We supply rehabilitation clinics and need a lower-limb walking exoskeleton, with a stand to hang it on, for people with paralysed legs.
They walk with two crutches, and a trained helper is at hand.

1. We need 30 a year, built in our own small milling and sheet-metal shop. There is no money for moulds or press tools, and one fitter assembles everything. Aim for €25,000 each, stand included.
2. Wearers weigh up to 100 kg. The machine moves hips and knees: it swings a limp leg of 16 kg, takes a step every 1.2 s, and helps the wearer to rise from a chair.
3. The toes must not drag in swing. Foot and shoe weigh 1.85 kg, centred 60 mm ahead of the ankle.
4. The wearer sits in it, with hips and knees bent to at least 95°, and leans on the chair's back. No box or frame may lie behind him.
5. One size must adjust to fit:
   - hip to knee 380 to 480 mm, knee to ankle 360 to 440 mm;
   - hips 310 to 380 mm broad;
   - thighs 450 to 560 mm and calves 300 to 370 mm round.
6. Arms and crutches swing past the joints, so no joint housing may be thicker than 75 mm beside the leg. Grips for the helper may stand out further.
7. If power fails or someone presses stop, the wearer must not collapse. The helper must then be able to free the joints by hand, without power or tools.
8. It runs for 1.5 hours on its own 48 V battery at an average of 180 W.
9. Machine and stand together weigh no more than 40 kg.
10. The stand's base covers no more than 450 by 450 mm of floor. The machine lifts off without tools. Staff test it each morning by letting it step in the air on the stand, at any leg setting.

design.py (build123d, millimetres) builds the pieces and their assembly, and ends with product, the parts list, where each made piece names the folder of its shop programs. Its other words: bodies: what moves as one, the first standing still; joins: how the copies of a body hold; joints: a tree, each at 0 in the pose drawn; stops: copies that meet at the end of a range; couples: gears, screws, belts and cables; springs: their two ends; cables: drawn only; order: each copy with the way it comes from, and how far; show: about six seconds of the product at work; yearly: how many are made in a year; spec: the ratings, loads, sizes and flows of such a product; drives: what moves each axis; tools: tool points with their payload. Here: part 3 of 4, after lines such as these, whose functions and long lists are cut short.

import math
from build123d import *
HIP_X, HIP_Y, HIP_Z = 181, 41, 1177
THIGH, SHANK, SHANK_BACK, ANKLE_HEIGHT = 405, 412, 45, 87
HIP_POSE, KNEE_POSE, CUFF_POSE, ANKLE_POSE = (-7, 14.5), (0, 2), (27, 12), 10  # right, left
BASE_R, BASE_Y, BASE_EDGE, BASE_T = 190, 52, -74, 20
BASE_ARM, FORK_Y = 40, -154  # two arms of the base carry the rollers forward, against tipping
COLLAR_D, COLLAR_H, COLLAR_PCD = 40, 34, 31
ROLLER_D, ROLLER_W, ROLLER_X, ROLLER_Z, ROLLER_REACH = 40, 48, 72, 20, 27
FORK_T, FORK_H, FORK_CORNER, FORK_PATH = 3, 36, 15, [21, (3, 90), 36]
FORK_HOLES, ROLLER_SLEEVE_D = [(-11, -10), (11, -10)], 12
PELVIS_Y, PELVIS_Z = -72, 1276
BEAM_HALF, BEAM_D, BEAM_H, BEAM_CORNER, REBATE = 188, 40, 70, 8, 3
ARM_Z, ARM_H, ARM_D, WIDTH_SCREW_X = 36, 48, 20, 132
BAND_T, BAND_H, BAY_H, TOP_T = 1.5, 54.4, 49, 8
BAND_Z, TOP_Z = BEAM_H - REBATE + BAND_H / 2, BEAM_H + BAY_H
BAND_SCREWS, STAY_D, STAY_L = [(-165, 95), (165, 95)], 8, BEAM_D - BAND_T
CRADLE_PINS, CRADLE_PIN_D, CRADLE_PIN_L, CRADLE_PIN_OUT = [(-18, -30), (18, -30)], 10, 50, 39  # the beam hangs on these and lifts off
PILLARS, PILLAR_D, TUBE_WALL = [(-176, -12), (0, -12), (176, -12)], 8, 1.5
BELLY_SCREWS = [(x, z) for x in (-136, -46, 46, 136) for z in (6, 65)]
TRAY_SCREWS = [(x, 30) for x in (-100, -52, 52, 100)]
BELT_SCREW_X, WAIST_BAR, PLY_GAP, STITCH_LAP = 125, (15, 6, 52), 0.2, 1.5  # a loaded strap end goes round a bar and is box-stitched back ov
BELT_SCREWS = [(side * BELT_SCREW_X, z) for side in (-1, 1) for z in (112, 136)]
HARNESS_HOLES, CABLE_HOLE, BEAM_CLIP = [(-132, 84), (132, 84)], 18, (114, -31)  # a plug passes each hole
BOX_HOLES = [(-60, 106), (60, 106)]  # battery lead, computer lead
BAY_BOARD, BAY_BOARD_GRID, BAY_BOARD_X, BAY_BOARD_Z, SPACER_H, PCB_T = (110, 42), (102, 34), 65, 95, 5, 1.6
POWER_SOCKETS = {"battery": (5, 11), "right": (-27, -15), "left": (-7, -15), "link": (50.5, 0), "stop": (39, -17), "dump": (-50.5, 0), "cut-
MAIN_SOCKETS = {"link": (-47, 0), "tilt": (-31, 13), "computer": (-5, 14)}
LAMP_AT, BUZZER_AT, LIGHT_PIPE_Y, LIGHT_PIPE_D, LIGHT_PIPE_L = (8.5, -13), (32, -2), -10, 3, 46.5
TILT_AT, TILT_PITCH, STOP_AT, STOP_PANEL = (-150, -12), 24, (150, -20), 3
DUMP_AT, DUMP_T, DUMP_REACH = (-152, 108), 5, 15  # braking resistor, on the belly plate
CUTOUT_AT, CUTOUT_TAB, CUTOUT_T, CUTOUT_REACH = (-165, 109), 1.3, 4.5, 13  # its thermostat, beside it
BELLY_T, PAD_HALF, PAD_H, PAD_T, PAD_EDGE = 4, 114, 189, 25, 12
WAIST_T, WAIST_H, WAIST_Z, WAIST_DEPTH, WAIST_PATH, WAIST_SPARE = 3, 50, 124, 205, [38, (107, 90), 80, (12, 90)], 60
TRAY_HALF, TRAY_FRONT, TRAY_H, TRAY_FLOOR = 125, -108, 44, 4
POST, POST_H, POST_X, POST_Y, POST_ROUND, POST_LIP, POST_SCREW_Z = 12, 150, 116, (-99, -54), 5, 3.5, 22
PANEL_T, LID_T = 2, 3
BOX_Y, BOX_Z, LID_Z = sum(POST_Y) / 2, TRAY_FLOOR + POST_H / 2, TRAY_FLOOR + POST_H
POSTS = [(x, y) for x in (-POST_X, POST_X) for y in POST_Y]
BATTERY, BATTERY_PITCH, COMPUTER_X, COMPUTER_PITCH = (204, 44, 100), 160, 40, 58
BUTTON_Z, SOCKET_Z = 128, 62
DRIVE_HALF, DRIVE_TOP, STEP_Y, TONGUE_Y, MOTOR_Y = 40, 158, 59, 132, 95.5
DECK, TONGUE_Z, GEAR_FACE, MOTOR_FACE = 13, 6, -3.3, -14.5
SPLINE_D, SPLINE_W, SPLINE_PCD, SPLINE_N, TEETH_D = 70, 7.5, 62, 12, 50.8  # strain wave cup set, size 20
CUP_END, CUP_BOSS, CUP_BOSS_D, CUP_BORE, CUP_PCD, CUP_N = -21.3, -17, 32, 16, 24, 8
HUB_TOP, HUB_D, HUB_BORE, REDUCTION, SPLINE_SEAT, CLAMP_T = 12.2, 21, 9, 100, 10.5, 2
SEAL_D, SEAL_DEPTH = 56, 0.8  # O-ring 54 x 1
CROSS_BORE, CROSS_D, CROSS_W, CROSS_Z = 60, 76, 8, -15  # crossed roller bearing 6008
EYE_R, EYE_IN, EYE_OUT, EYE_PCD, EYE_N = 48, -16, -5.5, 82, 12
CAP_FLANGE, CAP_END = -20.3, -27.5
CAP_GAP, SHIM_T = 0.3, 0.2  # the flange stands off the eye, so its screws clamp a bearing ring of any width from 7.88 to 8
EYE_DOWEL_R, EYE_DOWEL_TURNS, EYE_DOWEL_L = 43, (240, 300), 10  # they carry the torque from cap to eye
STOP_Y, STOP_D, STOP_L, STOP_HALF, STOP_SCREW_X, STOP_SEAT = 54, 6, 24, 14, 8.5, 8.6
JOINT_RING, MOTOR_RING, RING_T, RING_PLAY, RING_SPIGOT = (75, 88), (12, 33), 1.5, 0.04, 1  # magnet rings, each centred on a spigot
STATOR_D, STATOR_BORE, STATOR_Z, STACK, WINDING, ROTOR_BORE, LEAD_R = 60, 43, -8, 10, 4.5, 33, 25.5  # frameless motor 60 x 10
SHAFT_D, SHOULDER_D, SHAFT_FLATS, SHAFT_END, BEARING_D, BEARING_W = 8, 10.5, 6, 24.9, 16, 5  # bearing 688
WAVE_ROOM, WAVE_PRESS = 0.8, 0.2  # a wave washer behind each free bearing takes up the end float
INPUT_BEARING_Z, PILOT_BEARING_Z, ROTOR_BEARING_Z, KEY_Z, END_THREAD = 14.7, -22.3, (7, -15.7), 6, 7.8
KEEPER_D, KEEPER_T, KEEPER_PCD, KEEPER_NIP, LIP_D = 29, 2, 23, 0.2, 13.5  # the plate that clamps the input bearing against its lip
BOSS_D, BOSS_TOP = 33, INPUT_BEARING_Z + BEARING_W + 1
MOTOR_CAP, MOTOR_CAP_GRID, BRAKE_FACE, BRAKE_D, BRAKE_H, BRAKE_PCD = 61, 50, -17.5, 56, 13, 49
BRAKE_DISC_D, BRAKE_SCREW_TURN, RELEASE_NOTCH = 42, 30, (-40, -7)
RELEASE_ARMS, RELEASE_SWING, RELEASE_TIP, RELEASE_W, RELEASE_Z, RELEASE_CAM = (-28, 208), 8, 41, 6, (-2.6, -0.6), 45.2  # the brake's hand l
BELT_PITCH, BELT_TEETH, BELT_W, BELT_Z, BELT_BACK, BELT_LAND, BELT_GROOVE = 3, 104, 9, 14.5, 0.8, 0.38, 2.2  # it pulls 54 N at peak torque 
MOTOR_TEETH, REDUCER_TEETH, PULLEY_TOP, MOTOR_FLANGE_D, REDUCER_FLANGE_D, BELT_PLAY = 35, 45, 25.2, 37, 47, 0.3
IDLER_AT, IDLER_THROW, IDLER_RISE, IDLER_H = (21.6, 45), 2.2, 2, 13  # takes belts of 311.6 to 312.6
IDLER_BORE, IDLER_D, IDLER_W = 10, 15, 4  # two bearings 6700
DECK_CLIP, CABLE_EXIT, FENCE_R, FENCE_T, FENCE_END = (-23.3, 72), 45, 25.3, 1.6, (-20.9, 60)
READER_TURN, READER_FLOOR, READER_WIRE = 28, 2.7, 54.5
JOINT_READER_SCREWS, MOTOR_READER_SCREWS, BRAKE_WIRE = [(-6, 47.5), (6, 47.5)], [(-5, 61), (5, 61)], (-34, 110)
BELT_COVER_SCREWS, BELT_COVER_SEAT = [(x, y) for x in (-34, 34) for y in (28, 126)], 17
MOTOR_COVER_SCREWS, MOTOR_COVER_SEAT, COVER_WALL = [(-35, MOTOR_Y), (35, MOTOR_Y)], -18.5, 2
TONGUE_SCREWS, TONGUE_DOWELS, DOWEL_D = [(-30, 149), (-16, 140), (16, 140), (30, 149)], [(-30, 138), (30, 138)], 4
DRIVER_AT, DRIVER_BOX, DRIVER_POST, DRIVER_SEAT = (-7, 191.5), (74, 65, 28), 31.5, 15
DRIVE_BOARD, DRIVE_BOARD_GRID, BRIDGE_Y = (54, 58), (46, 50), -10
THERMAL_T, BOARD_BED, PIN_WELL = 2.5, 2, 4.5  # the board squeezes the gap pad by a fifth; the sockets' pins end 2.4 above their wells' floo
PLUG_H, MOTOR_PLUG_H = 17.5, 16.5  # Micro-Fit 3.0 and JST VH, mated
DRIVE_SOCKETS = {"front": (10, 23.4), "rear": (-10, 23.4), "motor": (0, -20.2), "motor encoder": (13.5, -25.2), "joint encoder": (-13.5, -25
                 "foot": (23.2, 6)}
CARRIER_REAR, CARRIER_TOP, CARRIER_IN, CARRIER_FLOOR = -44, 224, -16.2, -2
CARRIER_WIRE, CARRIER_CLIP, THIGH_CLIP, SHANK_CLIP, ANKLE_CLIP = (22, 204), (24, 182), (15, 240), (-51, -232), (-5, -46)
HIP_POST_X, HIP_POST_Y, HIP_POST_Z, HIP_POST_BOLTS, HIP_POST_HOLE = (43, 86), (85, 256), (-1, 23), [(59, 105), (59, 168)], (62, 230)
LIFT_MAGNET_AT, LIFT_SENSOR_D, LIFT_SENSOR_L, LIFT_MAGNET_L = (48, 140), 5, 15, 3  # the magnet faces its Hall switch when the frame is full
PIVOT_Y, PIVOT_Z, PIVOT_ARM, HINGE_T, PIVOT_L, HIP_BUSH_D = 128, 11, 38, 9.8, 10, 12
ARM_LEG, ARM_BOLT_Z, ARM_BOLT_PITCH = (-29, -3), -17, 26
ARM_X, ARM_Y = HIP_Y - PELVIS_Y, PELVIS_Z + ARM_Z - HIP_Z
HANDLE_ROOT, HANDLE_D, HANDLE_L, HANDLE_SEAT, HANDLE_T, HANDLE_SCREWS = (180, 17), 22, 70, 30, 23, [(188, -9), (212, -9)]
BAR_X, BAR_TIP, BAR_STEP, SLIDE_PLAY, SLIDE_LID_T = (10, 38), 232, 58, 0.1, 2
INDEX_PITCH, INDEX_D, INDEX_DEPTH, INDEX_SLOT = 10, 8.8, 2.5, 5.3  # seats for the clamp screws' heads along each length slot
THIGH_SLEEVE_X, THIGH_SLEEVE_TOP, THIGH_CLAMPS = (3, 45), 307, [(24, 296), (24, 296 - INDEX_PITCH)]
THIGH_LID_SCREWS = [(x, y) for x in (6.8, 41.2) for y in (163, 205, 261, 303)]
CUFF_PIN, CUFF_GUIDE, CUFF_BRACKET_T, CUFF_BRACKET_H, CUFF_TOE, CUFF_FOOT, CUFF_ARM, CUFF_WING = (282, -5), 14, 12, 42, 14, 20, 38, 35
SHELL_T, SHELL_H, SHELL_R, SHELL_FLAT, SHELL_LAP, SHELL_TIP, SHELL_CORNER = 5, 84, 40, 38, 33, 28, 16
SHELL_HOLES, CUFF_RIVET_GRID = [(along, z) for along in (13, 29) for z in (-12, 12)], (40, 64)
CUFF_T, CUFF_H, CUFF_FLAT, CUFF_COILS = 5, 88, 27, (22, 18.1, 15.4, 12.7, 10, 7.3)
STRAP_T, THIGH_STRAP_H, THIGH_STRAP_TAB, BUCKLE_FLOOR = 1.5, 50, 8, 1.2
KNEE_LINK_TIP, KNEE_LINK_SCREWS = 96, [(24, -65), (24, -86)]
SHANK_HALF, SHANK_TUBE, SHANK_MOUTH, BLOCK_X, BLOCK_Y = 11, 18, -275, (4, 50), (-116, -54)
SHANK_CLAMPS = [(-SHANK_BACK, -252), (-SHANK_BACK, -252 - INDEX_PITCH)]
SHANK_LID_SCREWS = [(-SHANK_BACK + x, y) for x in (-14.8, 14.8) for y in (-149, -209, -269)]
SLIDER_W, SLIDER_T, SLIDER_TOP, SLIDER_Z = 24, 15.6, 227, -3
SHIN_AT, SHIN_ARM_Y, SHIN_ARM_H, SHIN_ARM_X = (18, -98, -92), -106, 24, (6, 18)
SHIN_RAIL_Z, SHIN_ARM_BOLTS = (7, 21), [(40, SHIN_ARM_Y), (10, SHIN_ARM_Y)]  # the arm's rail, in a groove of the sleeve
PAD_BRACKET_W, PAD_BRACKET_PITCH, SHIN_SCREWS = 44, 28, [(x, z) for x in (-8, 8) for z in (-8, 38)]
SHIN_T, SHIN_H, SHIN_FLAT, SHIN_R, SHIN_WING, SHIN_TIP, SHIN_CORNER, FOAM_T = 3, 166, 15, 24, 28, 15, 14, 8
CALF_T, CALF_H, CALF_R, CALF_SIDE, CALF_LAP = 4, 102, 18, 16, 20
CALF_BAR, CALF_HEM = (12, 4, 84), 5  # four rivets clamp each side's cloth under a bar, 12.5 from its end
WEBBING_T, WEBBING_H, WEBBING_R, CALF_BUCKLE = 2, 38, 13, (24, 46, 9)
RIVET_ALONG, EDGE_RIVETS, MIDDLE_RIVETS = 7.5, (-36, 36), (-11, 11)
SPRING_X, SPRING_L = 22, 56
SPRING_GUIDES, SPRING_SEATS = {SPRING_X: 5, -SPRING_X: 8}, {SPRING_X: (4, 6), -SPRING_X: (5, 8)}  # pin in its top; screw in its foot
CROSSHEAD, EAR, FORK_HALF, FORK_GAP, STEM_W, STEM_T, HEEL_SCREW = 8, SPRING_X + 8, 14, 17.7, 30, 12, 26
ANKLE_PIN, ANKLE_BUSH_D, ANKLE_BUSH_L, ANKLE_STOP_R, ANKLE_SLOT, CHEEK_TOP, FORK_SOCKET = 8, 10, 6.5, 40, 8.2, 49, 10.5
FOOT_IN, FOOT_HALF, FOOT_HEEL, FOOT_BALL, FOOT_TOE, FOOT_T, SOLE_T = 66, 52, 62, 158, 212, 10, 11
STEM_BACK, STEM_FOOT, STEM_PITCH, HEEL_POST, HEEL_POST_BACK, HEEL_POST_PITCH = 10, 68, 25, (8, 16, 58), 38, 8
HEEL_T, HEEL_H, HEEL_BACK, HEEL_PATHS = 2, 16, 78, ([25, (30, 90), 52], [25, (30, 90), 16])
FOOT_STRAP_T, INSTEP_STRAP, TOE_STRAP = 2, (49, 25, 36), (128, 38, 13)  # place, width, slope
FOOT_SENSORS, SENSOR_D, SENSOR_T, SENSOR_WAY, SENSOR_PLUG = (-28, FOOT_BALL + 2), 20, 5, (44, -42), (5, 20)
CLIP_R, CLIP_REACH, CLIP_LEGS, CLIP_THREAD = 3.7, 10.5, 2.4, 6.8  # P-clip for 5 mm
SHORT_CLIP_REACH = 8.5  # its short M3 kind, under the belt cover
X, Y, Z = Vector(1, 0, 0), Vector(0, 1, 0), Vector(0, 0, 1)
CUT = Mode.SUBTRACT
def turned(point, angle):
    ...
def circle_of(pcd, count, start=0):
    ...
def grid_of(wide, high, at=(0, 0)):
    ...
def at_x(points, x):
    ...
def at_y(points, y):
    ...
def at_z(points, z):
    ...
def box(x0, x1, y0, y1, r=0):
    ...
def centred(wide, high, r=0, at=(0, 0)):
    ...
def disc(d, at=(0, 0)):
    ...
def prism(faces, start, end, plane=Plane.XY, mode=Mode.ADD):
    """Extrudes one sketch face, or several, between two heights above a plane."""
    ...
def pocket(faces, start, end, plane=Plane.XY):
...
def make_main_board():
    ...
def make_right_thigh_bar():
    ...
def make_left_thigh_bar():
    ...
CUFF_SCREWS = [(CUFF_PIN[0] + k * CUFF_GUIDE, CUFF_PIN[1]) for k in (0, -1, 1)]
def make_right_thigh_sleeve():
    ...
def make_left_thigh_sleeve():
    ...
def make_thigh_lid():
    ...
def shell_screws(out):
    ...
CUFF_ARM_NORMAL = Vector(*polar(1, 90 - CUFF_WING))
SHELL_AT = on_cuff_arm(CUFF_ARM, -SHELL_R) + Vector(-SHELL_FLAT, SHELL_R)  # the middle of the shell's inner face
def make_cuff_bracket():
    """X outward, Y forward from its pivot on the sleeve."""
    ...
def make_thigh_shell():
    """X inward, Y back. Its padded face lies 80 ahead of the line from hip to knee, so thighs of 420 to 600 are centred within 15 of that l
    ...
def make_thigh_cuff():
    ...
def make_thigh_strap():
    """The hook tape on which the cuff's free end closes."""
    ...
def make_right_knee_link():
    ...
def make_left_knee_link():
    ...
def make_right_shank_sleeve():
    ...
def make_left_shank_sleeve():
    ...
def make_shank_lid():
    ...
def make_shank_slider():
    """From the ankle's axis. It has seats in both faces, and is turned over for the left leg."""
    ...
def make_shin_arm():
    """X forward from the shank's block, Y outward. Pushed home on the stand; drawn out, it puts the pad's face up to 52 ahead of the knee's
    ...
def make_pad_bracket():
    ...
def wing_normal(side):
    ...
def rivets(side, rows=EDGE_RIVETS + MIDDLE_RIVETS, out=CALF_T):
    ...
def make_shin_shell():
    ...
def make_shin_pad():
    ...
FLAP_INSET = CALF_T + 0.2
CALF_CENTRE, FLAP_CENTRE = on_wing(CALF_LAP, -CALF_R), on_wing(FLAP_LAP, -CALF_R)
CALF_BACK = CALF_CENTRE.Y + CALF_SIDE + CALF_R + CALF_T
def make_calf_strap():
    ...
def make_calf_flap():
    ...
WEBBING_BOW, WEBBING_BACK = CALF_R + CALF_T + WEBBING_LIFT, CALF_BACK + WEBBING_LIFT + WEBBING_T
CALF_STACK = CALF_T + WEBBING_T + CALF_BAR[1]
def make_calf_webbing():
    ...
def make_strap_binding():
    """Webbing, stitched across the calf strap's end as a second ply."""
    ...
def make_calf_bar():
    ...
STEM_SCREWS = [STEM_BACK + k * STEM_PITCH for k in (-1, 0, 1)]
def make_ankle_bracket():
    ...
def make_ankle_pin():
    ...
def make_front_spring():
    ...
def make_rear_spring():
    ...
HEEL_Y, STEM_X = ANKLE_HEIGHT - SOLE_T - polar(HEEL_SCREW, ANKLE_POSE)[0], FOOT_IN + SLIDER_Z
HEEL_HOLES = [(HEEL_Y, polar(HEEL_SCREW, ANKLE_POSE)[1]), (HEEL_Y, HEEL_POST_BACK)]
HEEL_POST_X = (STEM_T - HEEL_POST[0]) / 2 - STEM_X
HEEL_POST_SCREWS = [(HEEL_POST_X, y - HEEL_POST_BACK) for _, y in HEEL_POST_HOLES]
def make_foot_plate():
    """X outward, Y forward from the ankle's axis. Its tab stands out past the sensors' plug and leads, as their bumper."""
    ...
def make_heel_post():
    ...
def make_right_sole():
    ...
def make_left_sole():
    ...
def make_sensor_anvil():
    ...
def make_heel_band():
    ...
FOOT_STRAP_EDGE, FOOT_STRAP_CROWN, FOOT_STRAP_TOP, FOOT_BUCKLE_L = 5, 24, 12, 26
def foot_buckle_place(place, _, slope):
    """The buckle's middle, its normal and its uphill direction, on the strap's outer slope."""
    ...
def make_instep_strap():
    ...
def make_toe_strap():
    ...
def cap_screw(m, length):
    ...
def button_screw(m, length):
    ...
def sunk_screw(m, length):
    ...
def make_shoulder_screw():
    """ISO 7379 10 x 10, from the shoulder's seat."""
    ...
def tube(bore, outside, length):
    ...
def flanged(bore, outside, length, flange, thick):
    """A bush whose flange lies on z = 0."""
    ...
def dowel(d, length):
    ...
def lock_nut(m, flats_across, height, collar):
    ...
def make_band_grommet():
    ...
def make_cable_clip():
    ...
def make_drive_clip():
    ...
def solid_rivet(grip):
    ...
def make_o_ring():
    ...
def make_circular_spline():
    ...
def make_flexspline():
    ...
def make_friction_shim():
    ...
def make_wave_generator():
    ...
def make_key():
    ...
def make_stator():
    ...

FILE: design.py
def make_rotor():
    with BuildPart() as rotor:
        prism(disc(STATOR_BORE - 1.2), -2, STACK + 2)
        pocket(disc(ROTOR_BORE), -2, STACK + 2)
        with PolarLocations(STATOR_BORE / 2 - 0.6, 20):
            Box(4, 0.5, 3 * STACK, mode=CUT)  # between the magnets
    return rotor.part


def make_brake_body():
    room, (low, high) = BRAKE_DISC_D / 2 + 0.3, RELEASE_Z
    with BuildPart() as body:
        lathe([(7, 0), (BRAKE_D / 2, 0), (BRAKE_D / 2, -BRAKE_H), (7, -BRAKE_H), (7, -4.1), (room, -4.1), (room, -1.9), (7, -1.9)])
        pocket([disc(RELEASE_CAM + 0.1) - disc(2 * room), *release_arms(room, BRAKE_D, RELEASE_W, (-RELEASE_SWING, 0, RELEASE_SWING))], low - 0.05, high + 0.05)
        sink(at_z(BRAKE_SCREWS, -BRAKE_H), Z, [(5.8, 0), (5.8, 3), (3.2, 3), (3.2, BRAKE_H)])
    return body.part


def make_brake_lever():
    """Pushed either way, its cam ring lifts the armature and clicks into a detent, so the joint stays free. One end faces forward on either leg."""
    with BuildPart() as lever:
        prism([disc(RELEASE_CAM), *release_arms(0, RELEASE_TIP, RELEASE_W)], *RELEASE_Z)
        pocket(disc(BRAKE_DISC_D + 0.7), *RELEASE_Z)
        prism(release_arms(RELEASE_TIP - 4.5, RELEASE_TIP, RELEASE_W), RELEASE_Z[0] - 2, RELEASE_Z[0])  # finger pads
    return lever.part


def make_brake_disc():
    with BuildPart() as rotor:
        prism(disc(BRAKE_DISC_D), -4, -2)
        prism(disc(13), -7, -1)
        pocket(flats(), -7, -1)
    return rotor.part

def belt_line(lift):
    """The belt's pitch line, lifted outward: round the reducer's pulley, past the idler and round the motor's."""
    wheels = [(Y * MOTOR_Y, pitch_radius(MOTOR_TEETH) + lift), (Vector(), pitch_radius(REDUCER_TEETH) + lift), (Vector(*IDLER_AT), lift - BELT_BACK - IDLER_D / 2)]
    spans = []
    for (a, r), (b, s) in zip(wheels, wheels[1:] + wheels[:1]):
        outward = Vector(*turned(tuple((b - a).normalized()), -math.degrees(math.acos((r - s) / (b - a).length))))
        spans.append(Edge.make_line(a + outward * r, b + outward * s))
    return Wire([edge for span, ahead in zip(spans, spans[1:] + spans[:1]) for edge in (span, Edge.make_tangent_arc(span @ 1, span % 1, ahead @ 0))])


def make_timing_belt():
    root = BELT_LAND + 0.25
    line = belt_line(-root)
    lower = [p for p in circle_of(2 * (pitch_radius(REDUCER_TEETH) - root), REDUCER_TEETH, 360 / REDUCER_TEETH) if p[1] < 0.1]
    upper = [(x, y + MOTOR_Y) for x, y in circle_of(2 * (pitch_radius(MOTOR_TEETH) - root), MOTOR_TEETH) if y > -0.1]
    gaps = BELT_TEETH - len(lower + upper) + 2
    straight, bowed, (start, end) = gaps // 2, gaps - gaps // 2, [line.param_at_point(p) for p in (lower[-1], upper[0])]
    free = [Vector(upper[-1]) + (Vector(lower[0]) - Vector(upper[-1])) * k / straight for k in range(1, straight)] + [line @ (start + (end - start) * k / bowed) for k in range(1, bowed)]
    with BuildPart() as belt:
        with BuildSketch():
            add(Face(belt_line(BELT_BACK)))
            add(Face(belt_line(-BELT_LAND)), mode=CUT)
            with Locations(*lower, *upper, *free):
                Circle(0.87)
        extrude(amount=BELT_W)
    return belt.part


def make_joint_reader():
    with BuildPart() as reader:
        prism(box(-10, 10, 37.5, 51.5, 3.2), GEAR_FACE, READER_FLOOR)
        drilled(at_z(JOINT_READER_SCREWS, GEAR_FACE), Z, 3.2, READER_FLOOR - GEAR_FACE)
    return reader.part


def make_motor_reader():
    face, foot = MOTOR_Y - MOTOR_RING[1] / 2 - 0.5, MOTOR_Y - MOTOR_FLANGE_D / 2 - 1
    with BuildPart() as reader:
        prism(box(-9, 9, 57, foot, 1), 0, 3)
        prism(box(-9, 9, 70, face, 1), 3, 14.3)
        prism(box(0, 20, 73, 77, 1), 11.3, 14.3)  # a rigid outlet takes its lead across the belt
        drilled(at_z(MOTOR_READER_SCREWS, 0), Z, 3.2, 3)
    return reader.part


def make_thermal_pad():
    with BuildPart() as pad:
        prism(centred(34, 14), 0, THERMAL_T)
    return pad.part


def make_harness_plug():
    """An eight-way Micro-Fit plug in its header."""
    with BuildPart() as plug:
        prism(centred(15.6, 7.4), 0, 9.9)
        prism(centred(12.9, 8.3), 9.9, PLUG_H)
        prism(box(-1.7, 1.7, -6.4, 0), 6, PLUG_H - 1)  # latch
    return plug.part


def make_braking_resistor():
    with BuildPart() as resistor:
        prism(box(-6, DUMP_REACH, -8, 8, 1), 0, DUMP_T)
        drilled([(0, 0, 0)], Z, 3.6, DUMP_T)
    return resistor.part


def make_thermostat():
    with BuildPart() as switch:
        prism(box(-CUTOUT_REACH, 3, -5, 5, 1), 0, CUTOUT_TAB)
        prism(box(-CUTOUT_REACH, -3.5, -5, 5, 1), 0, CUTOUT_T)
        drilled([(0, 0, 0)], Z, 3.6, CUTOUT_TAB)
    return switch.part


def make_battery():
    top = BATTERY[2]
    with BuildPart() as pack:
        prism(centred(*BATTERY[:2], 6), 0, top)
        chamfer(rim(pack, -1), 2)
        drilled([(side * BATTERY_PITCH / 2, 0, 0) for side in (-1, 1)], Z, 4, 10)  # blind inserts in the pack's case
        prism(box(-40, 30, top - 10, top + 22, 9) - box(-38.5, 28.5, top - 8, top + 20.5, 7.5), -10, 10, Plane.XZ)  # pull strap
    return pack.part


def make_computer():
    with BuildPart() as computer:
        prism(centred(65, 30, 3), 6, 7.4)
        prism([centred(15, 15, at=(-6, 0)), centred(12, 12, at=(12, 0)), centred(50, 5, at=(0, -11.5))], 7.4, 10)
        feet = [(side * COMPUTER_PITCH / 2, 0) for side in (-1, 1)]
        prism([disc(5.5, p) for p in feet], 0, 6)
        drilled(at_z(feet, 0), Z, 3, 8)
    return computer.part


def make_tilt_sensor():
    with BuildPart() as sensor:
        prism(centred(TILT_PITCH + 8, 18, 2), 0, 2)
        prism(centred(16, 18, 1), 2, 9)
        drilled([(side * TILT_PITCH / 2, 0, 0) for side in (-1, 1)], Z, 3.2, 2)
    return sensor.part


def make_stop_button():
    with BuildPart() as button:
        lathe([(0, -30), (7.5, -30), (7.5, -9.5), (8, -9.5), (8, 0), (10, 0), (10, 5), (6.5, 5), (6.5, 13), (15, 13, 1.5), (15, 27, 7), (0, 27)])
    return button.part


def make_light_pipe():
    r = LIGHT_PIPE_D / 2
    with BuildPart() as pipe:
        lathe([(0, -LIGHT_PIPE_L), (r, -LIGHT_PIPE_L), (r, 0), (r + 0.7, 0), (r, 1), (0, 1)])
        split(bisect_by=Plane((0, 0, r + 0.1 - LIGHT_PIPE_L), z_dir=Y + Z))  # the slanted end turns the lamp's light upward
    return pipe.part


def make_power_button():
    with BuildPart() as button:
        lathe([(0, -16), (6, -16), (6, 0), (8, 0), (7, 2), (4.5, 2), (4.5, 3.5), (0, 3.5)])
    return button.part


def make_charge_socket():
    with BuildPart() as socket:
        lathe([(0, -14), (6, -14), (6, 0), (8, 0), (7, 2.5), (4, 2.5), (4, -7), (0, -7)])
    return socket.part


def buckle(long, wide, high):
    with BuildPart() as part:
        prism(centred(long, wide, 3), 0, high - 2)
        prism(centred(0.7 * long, wide - 6, 2, (0.08 * long, 0)), high - 2, high)  # lever
        chamfer(rim(part, -1), 1)
        pocket(box(3 - wide / 2, wide / 2 - 3, BUCKLE_FLOOR, high - 3.2), -long, long, Plane.YZ)  # the strap's end runs through here
    return part.part


# ================================================================ places
def spot(leg, frame, at, z=Z, x=None, flat=False):
    """A place given for the right leg, on either leg. A flat piece is turned over for the left one."""
    hand = leg["hand"]
    seen = lambda v: Vector(hand * Vector(v).X, Vector(v).Y, Vector(v).Z)
    x_dir = None if x is None else seen(x) * (1 if flat else hand)
    return leg[frame] * Plane(seen(at), x_dir=x_dir, z_dir=seen(z) * (hand if flat else 1)).location


def posed_leg(k):
    hand = (1, -1)[k]
    leg = {"name": ("right", "left")[k], "hand": hand, "hip": Plane((-hand * HIP_X, HIP_Y, HIP_Z), x_dir=Y * -hand, z_dir=X * -hand).location}
    leg["thigh"] = leg["hip"] * Rot(0, 0, hand * HIP_POSE[k])
    leg["knee"] = leg["thigh"] * Pos(0, -THIGH)
    leg["shank"] = leg["knee"] * Rot(0, 0, -hand * KNEE_POSE[k])
    leg["ankle"] = spot(leg, "shank", (-SHANK_BACK, -SHANK, SLIDER_Z), x=X)
    leg["toes up"] = leg["ankle"] * Rot(0, 0, hand * ANKLE_POSE)
    leg["foot"] = spot(leg, "toes up", (0, SOLE_T - ANKLE_HEIGHT, -STEM_X), -X, Z)
    leg["cuff"] = spot(leg, "knee", (THIGH_SLEEVE_X[1], *CUFF_PIN), Y, Z) * Rot(0, -hand * CUFF_POSE[k], 0)
    leg["shin"] = spot(leg, "shank", SHIN_AT, Y, -Z)
    return leg


FLOOR, PELVIS = Pos(0, 0, 0), Pos(0, PELVIS_Y, PELVIS_Z)
RIGHT, LEFT = LEGS = [posed_leg(0), posed_leg(1)]
DRIVES = [(leg, *frames) for frames in (("hip", "thigh"), ("knee", "shank")) for leg in LEGS]
FORKS = [Pos(side * ROLLER_X, FORK_Y, ROLLER_Z) * Rot(0, 0, 180) for side in (-1, 1)]
HANDLE_AT, HANDLE_WAY = Vector(CARRIER_REAR - HANDLE_T / 2, *HANDLE_ROOT), (Z - Y).normalized()
HINGE_FACE, FORK_OUT = HIP_POST_X[1] + HINGE_T, ROLLER_W / 2 + FORK_T
FRONT_SOCKET, REAR_SOCKET = [Vector(*DRIVER_AT, TONGUE_Z) + Vector(*DRIVE_SOCKETS[name], PCB_T) for name in ("front", "rear")]
THIGH_SEAT, SHANK_SEAT = EYE_IN + INDEX_DEPTH, SLIDER_Z - SLIDER_T / 2 + INDEX_DEPTH


def on(frame, points, way=Z, x=None):
    return [frame * Plane(p, x_dir=x, z_dir=way).location for p in points]


def on_forks(points, way):
    return [place for fork in FORKS for place in on(fork, points, way)]


def on_legs(frame, points, way=Z, x=None, flat=False):
    return [spot(leg, frame, p, way, x, flat) for leg in LEGS for p in points]


def on_drives(points=((0, 0, 0),), way=Z):
    return [place for leg, case, _ in DRIVES for place in on(leg[case], points, way, X)]


def on_outputs(points=((0, 0, 0),), way=Z):
    return [place for leg, _, link in DRIVES for place in on(leg[link], points, way, X)]


def on_carriers(points):
    return [spot(leg, case, p, Z, X) for leg, case, _ in DRIVES for p in points]


def bay_socket(side, name, lift=0):
    x, z = (MAIN_SOCKETS if side > 0 else POWER_SOCKETS)[name]
    return Vector(side * BAY_BOARD_X + x, -SPACER_H - PCB_T - lift, BAY_BOARD_Z + z)


def on_clips(clips, reach=CLIP_REACH):
    return [clip * Pos(reach, 0, CLIP_LEGS) for clip in clips]


def copies(piece, places):
    return [place * piece for place in places]


BAY_CLIPS = on(PELVIS, [(side * BEAM_CLIP[0], BEAM_CLIP[1], BEAM_H) for side in (-1, 1)], Z, Y)
DRIVE_CLIPS = [place * Rot(0, 0, 180) for place in on_drives([(*DECK_CLIP, DECK)])]
LEG_CLIP = {"hip": (CARRIER_CLIP, CARRIER_FLOOR, -1), "knee": (THIGH_CLIP, TONGUE_Z, 1), "shank": (SHANK_CLIP, SHANK_HALF, 1), "ankle": (ANKLE_CLIP, STEM_T / 2, 1)}
LEG_CLIPS = [spot(leg, frame, (*at, z), Z * side, X * (side * leg["hand"])) for leg in LEGS for frame, (at, z, side) in LEG_CLIP.items()]


if __name__ == "__main__":
    origin, motor, axles = [(0, 0, 0)], (0, MOTOR_Y), [(0, 0), (0, MOTOR_Y)]
    bearings = on_drives([(0, 0, INPUT_BEARING_Z), *[(*motor, z) for z in ROTOR_BEARING_Z]])
    strap_places = [(0, -FOOT_STRAP_T, -place) for place, _, _ in (INSTEP_STRAP, TOE_STRAP)]
    assembly = Compound(children=[
        FLOOR * make_stand_base(),  # Stand base-1
        Pos(0, 0, BASE_T) * make_pole_collar(),  # Pole collar-1
        Pos(0, 0, BASE_T) * make_pole(),  # Pole-1
        Pos(0, 0, PELVIS_Z) * make_cradle(),  # Cradle-1
        *copies(sunk_screw(8, 35), on(FLOOR, origin, -Z)),  # Base screw
        *copies(cap_screw(10, 25), on(FLOOR, [(0, 0, PELVIS_Z - 11)])),  # Pole screw
        *copies(sunk_screw(4, 30), on(FLOOR, at_z(circle_of(COLLAR_PCD, 3, 90), 0), -Z)),  # Collar screw
        *copies(make_roller_fork(), FORKS),  # Roller fork
        *copies(button_screw(5, 12), on_forks(at_y(FORK_HOLES, FORK_T), Y)),  # Fork screw
        *copies(make_roller(), on_forks([(0.3 - ROLLER_W / 2, ROLLER_REACH, 0)], X)),  # Roller
        *copies(make_roller_sleeve(), on_forks([(-ROLLER_W / 2, ROLLER_REACH, 0)], X)),  # Roller sleeve
        *copies(cap_screw(8, 65), on_forks([(FORK_OUT, ROLLER_REACH, 0)], X)),  # Axle screw
        *copies(lock_nut(8, 13, 6.8, 9.2), on_forks([(-FORK_OUT, ROLLER_REACH, 0)], -X)),  # Axle nut
        *copies(dowel(CRADLE_PIN_D, CRADLE_PIN_L), on(PELVIS, at_z(CRADLE_PINS, CRADLE_PIN_OUT), -Z)),  # Cradle pin

        PELVIS * make_pelvic_beam(),  # Pelvic beam-1
        PELVIS * Plane.XZ.location * make_belly_plate(),  # Belly plate-1
        *copies(sunk_screw(4, 12), on(PELVIS, at_y(BELLY_SCREWS, BELLY_T), Y)),  # Belly screw
        *copies(make_belly_pad(), on(PELVIS, [(0, BELLY_T, 0)], Y, -X)),  # Belly pad
        PELVIS * Pos(0, BELLY_T + WAIST_DEPTH, WAIST_Z) * Rot(0, 0, 180) * make_waist_strap(),  # Waist strap-1
        PELVIS * Pos(0, BELLY_T + WAIST_DEPTH + WAIST_LIFT, WAIST_Z) * Rot(180, 0, 0) * make_waist_tongue(),  # Waist tongue-1
        *copies(make_waist_bar(), on(PELVIS, [(side * BELT_SCREW_X, BELLY_T + WAIST_STACK / 2, WAIST_Z) for side in (-1, 1)], Z, X)),  # Waist bar
        *copies(tube(4.3, 12, 1), on(PELVIS, at_y(BELT_SCREWS, BELLY_T + WAIST_STACK), Y)),  # Waist washer
        *copies(button_screw(4, 18), on(PELVIS, at_y(BELT_SCREWS, BELLY_T + WAIST_STACK + 1), Y)),  # Waist screw
        *copies(buckle(70, 58, 12), on(PELVIS, [(0, BELLY_T + WAIST_DEPTH, WAIST_Z)], Y, X)),  # Waist buckle
        PELVIS * Pos(0, -BEAM_D, BAND_Z) * make_band(),  # Band-1
        *copies(make_band_stay(), on(PELVIS, at_y(BAND_SCREWS, 0), -Y)),  # Band stay
        *copies(button_screw(3, 8), on(PELVIS, at_y(BAND_SCREWS, BELLY_T), Y)),  # Stay screw
        *copies(button_screw(3, 8), on(PELVIS, at_y(BAND_SCREWS, -BEAM_D), -Y)),  # Band screw
        PELVIS * Pos(0, 0, TOP_Z) * make_top_plate(),  # Top plate-1
        *copies(make_pillar(), on(PELVIS, at_z(PILLARS, BEAM_H))),  # Pillar
        *copies(cap_screw(4, 65), on(PELVIS, at_z(PILLARS, TOP_Z + TOP_T))),  # Pillar screw
        PELVIS * Pos(*STOP_AT, TOP_Z + TOP_T) * make_stop_button(),  # Stop button-1
        PELVIS * Pos(*STOP_AT, TOP_Z + TOP_T - STOP_PANEL - 4) * tube(16, 20, 4),  # Stop button nut-1
        PELVIS * Pos(*LIGHT_PIPE_AT, TOP_Z + TOP_T) * make_light_pipe(),  # Light pipe-1
        *copies(make_power_board(), on(PELVIS, [(-BAY_BOARD_X, -SPACER_H, BAY_BOARD_Z)], -Y, X)),  # Power board
        *copies(make_main_board(), on(PELVIS, [(BAY_BOARD_X, -SPACER_H, BAY_BOARD_Z)], -Y, X)),  # Main board
        *copies(tube(3.2, 6, SPACER_H), on(PELVIS, at_y(BAY_SCREWS, 0), -Y)),  # Board spacer
        *copies(button_screw(3, 10), on(PELVIS, at_y(BAY_SCREWS, -SPACER_H - PCB_T), -Y)),  # Bay screw
        *copies(flanged(CABLE_HOLE - 4, CABLE_HOLE, BELLY_T + 2, CABLE_HOLE + 5, 2), on(PELVIS, at_y(HARNESS_HOLES, BELLY_T), Y)),  # Harness grommet
        *copies(make_band_grommet(), on(PELVIS, at_y(BOX_HOLES, -BEAM_D), -Y)),  # Band grommet
        *copies(make_cable_clip(), BAY_CLIPS),  # Bay clip
        *copies(button_screw(4, 8), on_clips(BAY_CLIPS)),  # Bay clip screw
        PELVIS * Pos(*TILT_AT, BEAM_H) * make_tilt_sensor(),  # Tilt sensor-1
        *copies(button_screw(3, 8), on(PELVIS, [(TILT_AT[0] + side * TILT_PITCH / 2, TILT_AT[1], BEAM_H + 2) for side in (-1, 1)])),  # Tilt screw
        *copies(make_braking_resistor(), on(PELVIS, at_y([DUMP_AT], 0), -Y, X)),  # Braking resistor
        *copies(button_screw(3, 8), on(PELVIS, at_y([DUMP_AT], -DUMP_T), -Y)),  # Resistor screw
        *copies(make_thermostat(), on(PELVIS, at_y([CUTOUT_AT], 0), -Y, X)),  # Thermostat
        *copies(button_screw(3, 5), on(PELVIS, at_y([CUTOUT_AT], -CUTOUT_TAB), -Y)),  # Thermostat screw
        PELVIS * make_battery_tray(),  # Battery tray-1
        *copies(cap_screw(5, 12), on(PELVIS, at_y(TRAY_SCREWS, 6 - BEAM_D), Y)),  # Tray screw
        *copies(make_corner_post(), [PELVIS * Pos(x, y, BOX_Z) * Rot(180, 180 * (x < 0), -90 * (y > BOX_Y)) for x, y in POSTS]),  # Corner post
        *copies(sunk_screw(4, 12), on(PELVIS, at_z(POSTS + [(side * BATTERY_PITCH / 2, BOX_Y) for side in (-1, 1)], 0), -Z)),  # Floor screw
        *copies(button_screw(3, 12), on(PELVIS, [(side * POST_X, TRAY_FRONT, POST_SCREW_Z) for side in (-1, 1)], -Y)),  # Face screw
        *copies(button_screw(3, 12), [on(PELVIS, [(side * TRAY_HALF, POST_Y[1], POST_SCREW_Z)], X * side)[0] for side in (-1, 1)]),  # Flank screw
        PELVIS * Pos(0, BOX_Y, TRAY_FLOOR) * make_battery(),  # Battery-1
        *copies(make_front_panel(), on(PELVIS, [(0, POST_Y[0] - POST / 2, BOX_Z)], -Y, X)),  # Front panel
        *copies(make_rear_panel(), on(PELVIS, [(0, POST_Y[1] + POST / 2, BOX_Z)], -Y, X)),  # Rear panel
        *copies(make_side_panel(), on(PELVIS, [(POST_X + POST / 2, BOX_Y, BOX_Z)], X, Y)),  # Side panel
        *copies(make_switch_panel(), on(PELVIS, [(-POST_X - POST / 2, BOX_Y, BOX_Z)], -X, -Y)),  # Switch panel
        *copies(make_power_button(), on(PELVIS, [(-POST_X - POST / 2, BOX_Y, BUTTON_Z)], -X)),  # Power button
        *copies(make_charge_socket(), on(PELVIS, [(-POST_X - POST / 2, BOX_Y, SOCKET_Z)], -X)),  # Charge socket
        *copies(lock_nut(12, 15, 2, 2.5), on(PELVIS, [(PANEL_T - POST_X - POST / 2, BOX_Y, z) for z in (BUTTON_Z, SOCKET_Z)], X)),  # Panel nut
        *copies(make_computer(), on(PELVIS, [(COMPUTER_X, BOX_Y, LID_Z)], -Z, X)),  # Computer
        *copies(button_screw(3, 8), on(PELVIS, [(COMPUTER_X + side * COMPUTER_PITCH / 2, BOX_Y, LID_Z + LID_T) for side in (-1, 1)])),  # Computer screw
        PELVIS * Pos(0, BOX_Y, LID_Z) * make_box_lid(),  # Box lid-1
        *copies(button_screw(4, 12), on(PELVIS, at_z(POSTS, LID_Z + LID_T))),  # Lid screw

        *copies(make_pelvic_arm(), on_legs("hip", [(ARM_X, ARM_Y, 0)], -Y, X, True)),  # Pelvic arm
        *copies(tube(6.4, 12, 1.6), on_legs("hip", [(ARM_X + 0.2, ARM_Y, WIDTH_SCREW_X - HIP_X)], -X)),  # Width washer
        *copies(cap_screw(6, 35), on_legs("hip", [(ARM_X - 1.4, ARM_Y, WIDTH_SCREW_X - HIP_X)], -X)),  # Width screw
        *copies(make_hinge_plate(), on_legs("hip", [(HINGE_FACE - HINGE_T / 2, PIVOT_Y, PIVOT_Z)], -X, Z, True)),  # Hinge plate
        *copies(cap_screw(8, 25), on_legs("hip", [(HIP_POST_X[1], ARM_Y + side * ARM_BOLT_PITCH / 2, ARM_BOLT_Z) for side in (-1, 1)], -X)),  # Arm bolt
        *copies(tube(10.04, HIP_BUSH_D, 8), on_legs("hip", [(HIP_POST_X[1] + 0.3, PIVOT_Y, PIVOT_Z)], X)),  # Hip bush
        *copies(make_shoulder_screw(), on_legs("hip", [(HIP_POST_X[1], PIVOT_Y, PIVOT_Z)], X)),  # Hip pivot
        *copies(tube(8.4, 16, 1.6), on_legs("hip", [(HINGE_FACE, PIVOT_Y + PIVOT_ARM, PIVOT_Z)], X)),  # Abduction washer
        *copies(cap_screw(8, 25), on_legs("hip", [(HINGE_FACE + 1.6, PIVOT_Y + PIVOT_ARM, PIVOT_Z)], X)),  # Abduction screw
        RIGHT["hip"] * make_right_hip_post(),  # Right hip post-1
        LEFT["hip"] * make_left_hip_post(),  # Left hip post-1
        *copies(tube(8.4, 16, 1.6), on_legs("hip", at_z(HIP_POST_BOLTS, CARRIER_IN), -Z)),  # Post washer
        *copies(cap_screw(8, 30), on_legs("hip", at_z(HIP_POST_BOLTS, CARRIER_IN - 1.6), -Z)),  # Post bolt
        *copies(dowel(LIFT_SENSOR_D, LIFT_MAGNET_L), on_legs("hip", [(*LIFT_MAGNET_AT, HIP_POST_Z[0] + 0.2)])),  # Height magnet
        *copies(dowel(LIFT_SENSOR_D, LIFT_SENSOR_L), on_legs("hip", [(*LIFT_SENSOR_AT, CARRIER_IN)])),  # Height sensor
        RIGHT["hip"] * make_right_hip_carrier(),  # Right hip carrier-1
        LEFT["hip"] * make_left_hip_carrier(),  # Left hip carrier-1
        *copies(make_handle_bracket(), on_legs("hip", [HANDLE_AT], -X, Z, True)),  # Handle bracket
        *copies(button_screw(5, 30), on_legs("hip", at_x(HANDLE_SCREWS, CARRIER_REAR - HANDLE_T), -X)),  # Handle bracket screw
        *copies(make_handle(), on_legs("hip", [HANDLE_AT], HANDLE_WAY)),  # Handle
        *copies(cap_screw(6, 45), on_legs("hip", [HANDLE_AT + HANDLE_WAY * HANDLE_SEAT], HANDLE_WAY)),  # Handle screw

        *copies(make_drive_housing(), on_drives()),  # Drive housing
        *copies(sunk_screw(5, 14), on_drives(at_z(TONGUE_SCREWS, DECK))),  # Tongue screw
        *copies(dowel(DOWEL_D, 14), on_drives(at_z(TONGUE_DOWELS, DECK - 14.5))),  # Tongue dowel
        *copies(make_stop_key(), on_drives()),  # Stop key
        *copies(dowel(STOP_D, STOP_L), on_drives([(0, STOP_Y, DECK - 1 - STOP_L)])),  # Stop pin
        *copies(cap_screw(4, 20), on_drives(at_z(STOP_SCREWS, STOP_SEAT))),  # Stop key screw
        *copies(make_circular_spline(), on_drives()),  # Circular spline
        *copies(make_flexspline(), on_outputs()),  # Flexspline
        *copies(make_friction_shim(), on_outputs([(0, 0, CUP_END - SHIM_T)])),  # Friction shim
        *copies(make_wave_generator(), on_drives()),  # Wave generator
        *copies(cap_screw(3, 14), on_drives(at_z(circle_of(SPLINE_PCD, SPLINE_N), SPLINE_SEAT))),  # Spline screw
        *copies(make_o_ring(), on_drives([(0, 0, -SEAL_DEPTH / 2), (0, 0, SPLINE_W + SEAL_DEPTH / 2)])),  # Grease seal
        *copies(make_bearing_spigot(), on_drives()),  # Bearing spigot
        *copies(make_lock_ring(), on_drives()),  # Lock ring
        *copies(tube(CROSS_BORE, 67.95, CROSS_W), on_drives([(0, 0, CROSS_Z)])),  # Output bearing inner ring
        *copies(tube(68.05, CROSS_D, CROSS_W), on_outputs([(0, 0, CROSS_Z)])),  # Output bearing outer ring
        *copies(make_output_cap(), on_outputs()),  # Output cap
        *copies(button_screw(3, 12), on_outputs(at_z(circle_of(EYE_PCD, EYE_N, 15), CAP_FLANGE), -Z)),  # Eye screw
        *copies(dowel(DOWEL_D, EYE_DOWEL_L), on_outputs(at_z(EYE_DOWELS, CAP_FLANGE))),  # Eye dowel
        *copies(make_clamp_ring(), on_outputs([(0, 0, CUP_BOSS)])),  # Clamp ring
        *copies(cap_screw(3, 12), on_outputs(at_z(circle_of(CUP_PCD, CUP_N), CUP_BOSS + CLAMP_T))),  # Cup screw
        *copies(tube(*JOINT_RING, RING_T), on_outputs([(0, 0, EYE_OUT)])),  # Joint encoder ring
        *copies(make_joint_reader(), [place * Rot(0, 0, READER_TURN) for place in on_drives()]),  # Joint reader
        *copies(button_screw(3, 12), on_drives(at_z([turned(p, READER_TURN) for p in JOINT_READER_SCREWS], GEAR_FACE), -Z)),  # Joint reader screw
        *copies(make_input_shaft(), on_drives()),  # Input shaft
        *copies(make_key(), on_drives([(0, HUB_BORE / 2 - 1.8, KEY_Z)])),  # Key
        *copies(tube(8.1, SHOULDER_D, INPUT_BEARING_Z - HUB_TOP), on_drives([(0, 0, HUB_TOP)])),  # Shim ring
        *copies(make_bearing_plate(), on_drives([(0, 0, INPUT_BEARING_Z - KEEPER_T)])),  # Bearing plate
        *copies(sunk_screw(3, 8), on_drives(at_z(KEEPER_SCREWS, BOSS_TOP))),  # Bearing plate screw
        *copies(tube(6, 8.2, BEARING_W), on_drives([(0, 0, PILOT_BEARING_Z)])),  # Pilot bearing inner ring
        *copies(tube(8.3, 13, BEARING_W), on_drives([(0, 0, PILOT_BEARING_Z)])),  # Pilot bearing outer ring
        *copies(tube(SHAFT_D, 10.6, BEARING_W), bearings),  # Shaft bearing inner ring
        *copies(tube(10.8, BEARING_D, BEARING_W), bearings),  # Shaft bearing outer ring
        *copies(tube(10.6, 12.8, WAVE_ROOM + WAVE_PRESS), on_drives([(0, 0, PILOT_BEARING_Z - WAVE_ROOM)])),  # Pilot wave washer
        *copies(tube(13, 15.8, WAVE_ROOM + WAVE_PRESS), on_drives([(*motor, ROTOR_BEARING_Z[1] - WAVE_ROOM)])),  # Rotor wave washer
        *copies(make_stator(), on_drives([(*motor, STATOR_Z)])),  # Stator
        *copies(make_rotor(), on_drives([(*motor, STATOR_Z)])),  # Rotor
        *copies(make_rotor_shaft(), on_drives([(*motor, 0)])),  # Rotor shaft
        *copies(make_motor_cap(), on_drives([(*motor, 0)])),  # Motor cap
        *copies(sunk_screw(3, 10), on_drives(at_z(grid_of(MOTOR_CAP_GRID, MOTOR_CAP_GRID, motor), BRAKE_FACE), -Z)),  # Motor cap screw
        *copies(make_brake_body(), on_drives([(*motor, BRAKE_FACE)])),  # Brake body
        *copies(make_brake_disc(), on_drives([(*motor, BRAKE_FACE)])),  # Brake disc

        *copies(make_brake_lever(), on_drives([(*motor, BRAKE_FACE)])),  # Brake lever
        *copies(cap_screw(3, 14), on_drives([(x, y + MOTOR_Y, BRAKE_FACE - BRAKE_H + 3) for x, y in BRAKE_SCREWS], -Z)),  # Brake screw
        *copies(make_motor_pulley(), on_drives([(*motor, 0)])),  # Motor pulley
        *copies(make_reducer_pulley(), on_drives()),  # Reducer pulley
        *copies(tube(3.2, 9, 0.8), on_drives(at_z(axles, PULLEY_TOP))),  # Pulley washer
        *copies(button_screw(3, 8), on_drives(at_z(axles, PULLEY_TOP + 0.8))),  # Pulley screw
        *copies(make_timing_belt(), on_drives([(0, 0, BELT_Z)])),  # Timing belt
        *copies(make_idler_bush(), on_drives([(*IDLER_AT, DECK)])),  # Idler bush
        *copies(tube(IDLER_BORE, IDLER_D, IDLER_W), on_drives([(*IDLER_AT, DECK + IDLER_RISE + z) for z in (0, IDLER_W)])),  # Idler bearing
        *copies(button_screw(3, 20), on_drives([(IDLER_AT[0], IDLER_AT[1] + IDLER_THROW, DECK + IDLER_H)])),  # Idler screw
        *copies(tube(*MOTOR_RING, RING_T), on_drives([(*motor, PULLEY_TOP - RING_SPIGOT)])),  # Motor encoder ring
        *copies(make_motor_reader(), on_drives([(0, 0, DECK)])),  # Motor reader
        *copies(button_screw(3, 10), on_drives(at_z(MOTOR_READER_SCREWS, DECK + 3))),  # Motor reader screw
        *copies(make_drive_clip(), DRIVE_CLIPS),  # Drive clip
        *copies(button_screw(3, 8), on_clips(DRIVE_CLIPS, SHORT_CLIP_REACH)),  # Drive clip screw
        *copies(make_belt_cover(), on_drives()),  # Belt cover
        *copies(cap_screw(3, 10), on_drives(at_z(BELT_COVER_SCREWS, BELT_COVER_SEAT))),  # Belt cover screw
        *copies(make_motor_cover(), on_drives([(*motor, 0)])),  # Motor cover
        *copies(button_screw(3, 10), on_drives(at_z(MOTOR_COVER_SCREWS, MOTOR_COVER_SEAT), -Z)),  # Motor cover screw
        *copies(make_thermal_pad(), on_carriers([(DRIVER_AT[0], DRIVER_AT[1] + BRIDGE_Y, TONGUE_Z - BOARD_BED)])),  # Thermal pad
        *copies(make_drive_board(), on_carriers([(*DRIVER_AT, TONGUE_Z)])),  # Drive board
        *copies(button_screw(3, 8), on_carriers(at_z(DRIVE_BOARD_SCREWS, TONGUE_Z + PCB_T))),  # Board screw
        *copies(make_harness_plug(), on_carriers([REAR_SOCKET]) + on_legs("hip", [FRONT_SOCKET], Z, X) + on(PELVIS, [bay_socket(-1, leg["name"]) for leg in LEGS], -Y, X)),  # Harness plug
        *copies(make_harness_plug(), on_legs("knee", [FRONT_SOCKET], Z, X)),  # End plug
        *copies(make_driver_cover(), on_carriers([(*DRIVER_AT, TONGUE_Z)])),  # Driver cover
        *copies(button_screw(3, 20), on_carriers(at_z(DRIVER_COVER_SCREWS, TONGUE_Z + DRIVER_SEAT))),  # Driver cover screw

        RIGHT["thigh"] * make_right_thigh_bar(),  # Right thigh bar-1
        LEFT["thigh"] * make_left_thigh_bar(),  # Left thigh bar-1
        RIGHT["knee"] * make_right_thigh_sleeve(),  # Right thigh sleeve-1
        LEFT["knee"] * make_left_thigh_sleeve(),  # Left thigh sleeve-1
        *copies(make_thigh_lid(), on_legs("knee", [(0, 0, CARRIER_IN - SLIDE_LID_T / 2)], Z, X, True)),  # Thigh lid
        *copies(button_screw(3, 10), on_legs("knee", at_z(THIGH_LID_SCREWS, CARRIER_IN - SLIDE_LID_T), -Z)),  # Thigh lid screw
        *copies(cap_screw(5, 20), on_legs("knee", at_z(THIGH_CLAMPS, THIGH_SEAT), -Z)),  # Thigh clamp screw
        *copies(make_cuff_bracket(), on_legs("cuff", origin, Z, X, True)),  # Cuff bracket
        *copies(tube(6.4, 12, 1.6), on_legs("knee", at_x(CUFF_SCREWS, THIGH_SLEEVE_X[1] + CUFF_BRACKET_T), X)),  # Cuff washer
        *copies(button_screw(6, 20), on_legs("knee", at_x(CUFF_SCREWS, THIGH_SLEEVE_X[1] + CUFF_BRACKET_T + 1.6), X)),  # Cuff bracket screw
        *copies(make_thigh_shell(), on_legs("cuff", [SHELL_AT + Y * SHELL_T], Z, -X, True)),  # Thigh shell
        *copies(sunk_screw(5, 12), on_legs("cuff", shell_screws(SHELL_T), CUFF_ARM_NORMAL)),  # Cuff screw
        *copies(make_thigh_cuff(), on_legs("cuff", [SHELL_AT], Z, -X, True)),  # Thigh cuff
        *copies(solid_rivet(SHELL_T + CUFF_T), on_legs("cuff", [SHELL_AT + p for p in at_y(grid_of(*CUFF_RIVET_GRID), -CUFF_T)], -Y)),  # Cuff rivet
        *copies(make_thigh_strap(), on_legs("cuff", [SHELL_AT + Y * (SHELL_T + STRAP_T)], Z, -X, True)),  # Thigh strap

        RIGHT["shank"] * make_right_knee_link(),  # Right knee link-1
        LEFT["shank"] * make_left_knee_link(),  # Left knee link-1
        *copies(button_screw(6, 25), on_legs("shank", at_z(KNEE_LINK_SCREWS, EYE_IN), -Z)),  # Knee link screw
        RIGHT["shank"] * make_right_shank_sleeve(),  # Right shank sleeve-1
        LEFT["shank"] * make_left_shank_sleeve(),  # Left shank sleeve-1
        *copies(make_shank_lid(), on_legs("shank", [(0, 0, -SHANK_HALF - SLIDE_LID_T / 2)], Z, X, True)),  # Shank lid
        *copies(button_screw(3, 10), on_legs("shank", at_z(SHANK_LID_SCREWS, -SHANK_HALF - SLIDE_LID_T), -Z)),  # Shank lid screw
        *copies(cap_screw(5, 20), on_legs("shank", at_z(SHANK_CLAMPS, SHANK_SEAT), -Z)),  # Shank clamp screw
        *copies(make_shank_slider(), on_legs("ankle", origin, Z, X, True)),  # Shank slider
        *copies(make_shin_arm(), on_legs("shank", [(BLOCK_X[1], SHIN_ARM_Y, 0)], -Y, X, True)),  # Shin arm
        *copies(tube(6.4, 12, 1.6), on_legs("shank", at_z(SHIN_ARM_BOLTS, SHIN_RAIL_Z[1]))),  # Shin arm washer
        *copies(button_screw(6, 30), on_legs("shank", at_z(SHIN_ARM_BOLTS, SHIN_RAIL_Z[1] + 1.6))),  # Shin arm bolt
        *copies(make_pad_bracket(), on_legs("shank", [SHIN_AT], Z, X, True)),  # Pad bracket
        *copies(button_screw(5, 20), on_legs("shank", [(BLOCK_X[1] + SHIN_ARM_X[1], SHIN_ARM_Y, SHIN_AT[2] + side * PAD_BRACKET_PITCH / 2) for side in (-1, 1)], X)),  # Pad bracket screw
        *copies(make_shin_shell(), on_legs("shin", origin, Z, X)),  # Shin shell
        *copies(sunk_screw(3, 10), on_legs("shin", at_y(SHIN_SCREWS, SHIN_T), Y)),  # Shin screw
        *copies(make_shin_pad(), on_legs("shin", [(0, SHIN_T, 0)], Z, X)),  # Shin pad
        *copies(make_calf_strap(), on_legs("shin", [(0, CALF_BACK, 0)], Z, -X, True)),  # Calf strap
        *copies(make_calf_flap(), on_legs("shin", [(0, CALF_BACK - FLAP_INSET, 0)], -Z, X, True)),  # Calf flap
        *copies(make_calf_webbing(), on_legs("shin", [(0, WEBBING_BACK, 0)], -Z, X, True)),  # Calf webbing
        *copies(make_strap_binding(), on_legs("shin", rivets(-1, [0]), wing_normal(-1), wing_normal(-1).cross(Z))),  # Strap binding
        *copies(tube(4.3, 12, WEBBING_T), on_legs("shin", rivets(1, EDGE_RIVETS), wing_normal(1))),  # Flap washer
        *copies(make_calf_bar(), [spot(leg, "shin", *rivets(side, [0], CALF_STACK - CALF_BAR[1] / 2), Z, wing_normal(side).cross(Z)) for leg in LEGS for side in (-1, 1)]),  # Calf bar
        *copies(solid_rivet(SHIN_T + CALF_STACK), on_legs("shin", rivets(-1, out=CALF_STACK), wing_normal(-1))),  # Strap rivet
        *copies(solid_rivet(SHIN_T + CALF_STACK), on_legs("shin", rivets(1, EDGE_RIVETS, CALF_STACK), wing_normal(1))),  # Flap rivet
        *copies(solid_rivet(SHIN_T + CALF_STACK), on_legs("shin", rivets(1, MIDDLE_RIVETS, CALF_STACK), wing_normal(1))),  # Webbing rivet
        *copies(buckle(*CALF_BUCKLE), on_legs("shin", [(CALF_CENTRE.X + CALF_R + CALF_T, CALF_CENTRE.Y + CALF_SIDE / 2, 0)], X, Y)),  # Calf buckle

        *copies(flanged(ANKLE_PIN + 0.05, ANKLE_BUSH_D, ANKLE_BUSH_L, 15, 1), on_legs("ankle", [(0, 0, SLIDER_T / 2)]) + on_legs("ankle", [(0, 0, -SLIDER_T / 2)], -Z)),  # Ankle bush
        *copies(dowel(SPRING_GUIDES[SPRING_X], 40), on_legs("ankle", [(SPRING_X, SPRING_L + CROSSHEAD, 0)], -Y)),  # Front guide
        *copies(dowel(SPRING_GUIDES[-SPRING_X], 24), on_legs("ankle", [(-SPRING_X, SPRING_L + CROSSHEAD, 0)], -Y)),  # Rear guide
        *copies(make_front_spring(), on_legs("ankle", [(SPRING_X, 0, 0)], Y)),  # Front spring
        *copies(make_rear_spring(), on_legs("ankle", [(-SPRING_X, 0, 0)], Y)),  # Rear spring
        *copies(cap_screw(*SPRING_SEATS[SPRING_X]), on_legs("ankle", [(SPRING_X, 0, 0)], Y)),  # Front seat screw
        *copies(cap_screw(*SPRING_SEATS[-SPRING_X]), on_legs("ankle", [(-SPRING_X, 0, 0)], Y)),  # Rear seat screw
        *copies(make_ankle_bracket(), on_legs("ankle", origin, Z, X, True)),  # Ankle bracket
        *copies(make_ankle_pin(), on_legs("ankle", [(0, 0, -FORK_HALF)])),  # Ankle pin
        *copies(dowel(ANKLE_PIN, 2 * FORK_HALF), on_legs("ankle", [(0, ANKLE_STOP_R, -FORK_HALF)])),  # Ankle stop pin
        *copies(make_foot_plate(), on_legs("foot", [(0, FOOT_T / 2, 0)], Y, X, True)),  # Foot plate
        *copies(button_screw(6, 20), on_legs("foot", [(STEM_X, 0, back) for back in STEM_SCREWS], -Y)),  # Foot screw
        *copies(make_heel_post(), on_legs("foot", [(HEEL_POST_X, FOOT_T, HEEL_POST_BACK)], Y, X)),  # Heel post
        *copies(button_screw(4, 18), on_legs("foot", [(x, 0, -y) for x, y in HEEL_POST_SCREWS], -Y)),  # Heel post screw
        RIGHT["foot"] * make_right_sole(),  # Right sole-1
        LEFT["foot"] * make_left_sole(),  # Left sole-1
        *copies(dowel(SENSOR_D, SENSOR_T), on_legs("foot", [(0, 0, -y) for y in FOOT_SENSORS], -Y)),  # Force sensor
        *copies(make_sensor_anvil(), on_legs("foot", [(0, -SENSOR_T, -y) for y in FOOT_SENSORS], -Y)),  # Sensor anvil
        *copies(dowel(*SENSOR_PLUG), on_legs("ankle", [(ANKLE_CLIP[0], ANKLE_CLIP[1] - SENSOR_PLUG[1] / 2, STEM_T / 2 + CLIP_R)], Y)),  # Sensor plug
        *copies(make_heel_band(), on_legs("foot", [(0, HEEL_Y, HEEL_BACK)], Y, X, True)),  # Heel band
        *copies(button_screw(3, 6), [spot(leg, "foot", (side * (STEM_X - STEM_T / 2 - HEEL_T), *p), X * -side) for leg in LEGS for side, p in zip((1, -1), HEEL_HOLES)]),  # Heel screw
        *copies(make_instep_strap(), on_legs("foot", strap_places[:1], Z, X, True)),  # Instep strap
        *copies(make_toe_strap(), on_legs("foot", strap_places[1:], Z, X, True)),  # Toe strap
        *copies(buckle(FOOT_BUCKLE_L, INSTEP_STRAP[1] + 7, 7), on_legs("foot", *foot_buckle_place(*INSTEP_STRAP))),  # Instep buckle
        *copies(buckle(FOOT_BUCKLE_L, TOE_STRAP[1] + 7, 7), on_legs("foot", *foot_buckle_place(*TOE_STRAP))),  # Toe buckle
        *copies(make_cable_clip(), LEG_CLIPS),  # Leg clip
        *copies(button_screw(4, 8), on_clips(LEG_CLIPS)),  # Leg clip screw
    ])


# ================================================================ product
AL, AL_HARD, AL_SHEET, STEEL, STAINLESS = "aluminium 6061-T6", "aluminium 7075-T6", "aluminium 5052-H32", "alloy steel 42CrMo4", "stainless steel 304"
BRIGHT, BLACK, PLASTIC, CLOTH = "aluminium", "black anodised", "black plastic", "#26262a fabric"
MADE = [
    ("mild steel S235", "chrome", "Stand base"),
    (AL, BRIGHT, "Cradle, Pelvic beam, Top plate, Battery tray, Corner post, Pillar, Band stay"),
    (AL_HARD, BRIGHT, "Pelvic arm, Hinge plate, Right hip post, Left hip post, Cuff bracket, Motor pulley, Reducer pulley, Idler bush, Motor cap"),
    (AL_HARD, BLACK, "Right hip carrier, Left hip carrier, Handle bracket, Drive housing, Output cap, Right thigh bar, Left thigh bar, Right thigh sleeve, Left thigh sleeve, Thigh lid"),
    (AL_HARD, BLACK, "Right knee link, Left knee link, Right shank sleeve, Left shank sleeve, Shank lid, Shank slider, Shin arm, Pad bracket, Ankle bracket, Foot plate, Heel post"),
    (AL_HARD, BLACK, "Sensor anvil"),
    (AL_SHEET, BRIGHT, "Box lid"),
    (AL_SHEET, BLACK, "Band, Belly plate, Thigh shell, Shin shell"),
    (STAINLESS, "stainless steel", "Pole, Pole collar, Roller fork, Roller sleeve, Clamp ring, Bearing plate"),
    (STEEL, "blackened steel", "Bearing spigot, Lock ring, Input shaft, Rotor shaft, Stop key"),
    ("spring steel", "#c8283c paint", "Front spring"),
    ("spring steel", "black paint", "Rear spring"),
    ("acetal (POM)", "white plastic", "Roller"),
    (AL, BLACK, "Handle, Waist bar, Calf bar"),
    ("ABS V0", PLASTIC, "Front panel, Rear panel, Side panel, Switch panel, Belt cover, Motor cover, Driver cover"),
    ("PP", PLASTIC, "Heel band"),
    ("foam", CLOTH, "Belly pad, Shin pad"),
    ("fabric", CLOTH, "Waist strap, Waist tongue, Thigh cuff, Thigh strap, Calf strap, Calf flap, Calf webbing, Strap binding, Instep strap, Toe strap"),
    ("rubber", "#6a6b6f rubber", "Right sole, Left sole"),
    ("FR4", "green", "Drive board, Power board, Main board"),
    (STEEL, "ground steel", "Ankle pin"),
]
MATERIAL = {name: material for material, _, names in MADE for name in names.split(", ")}
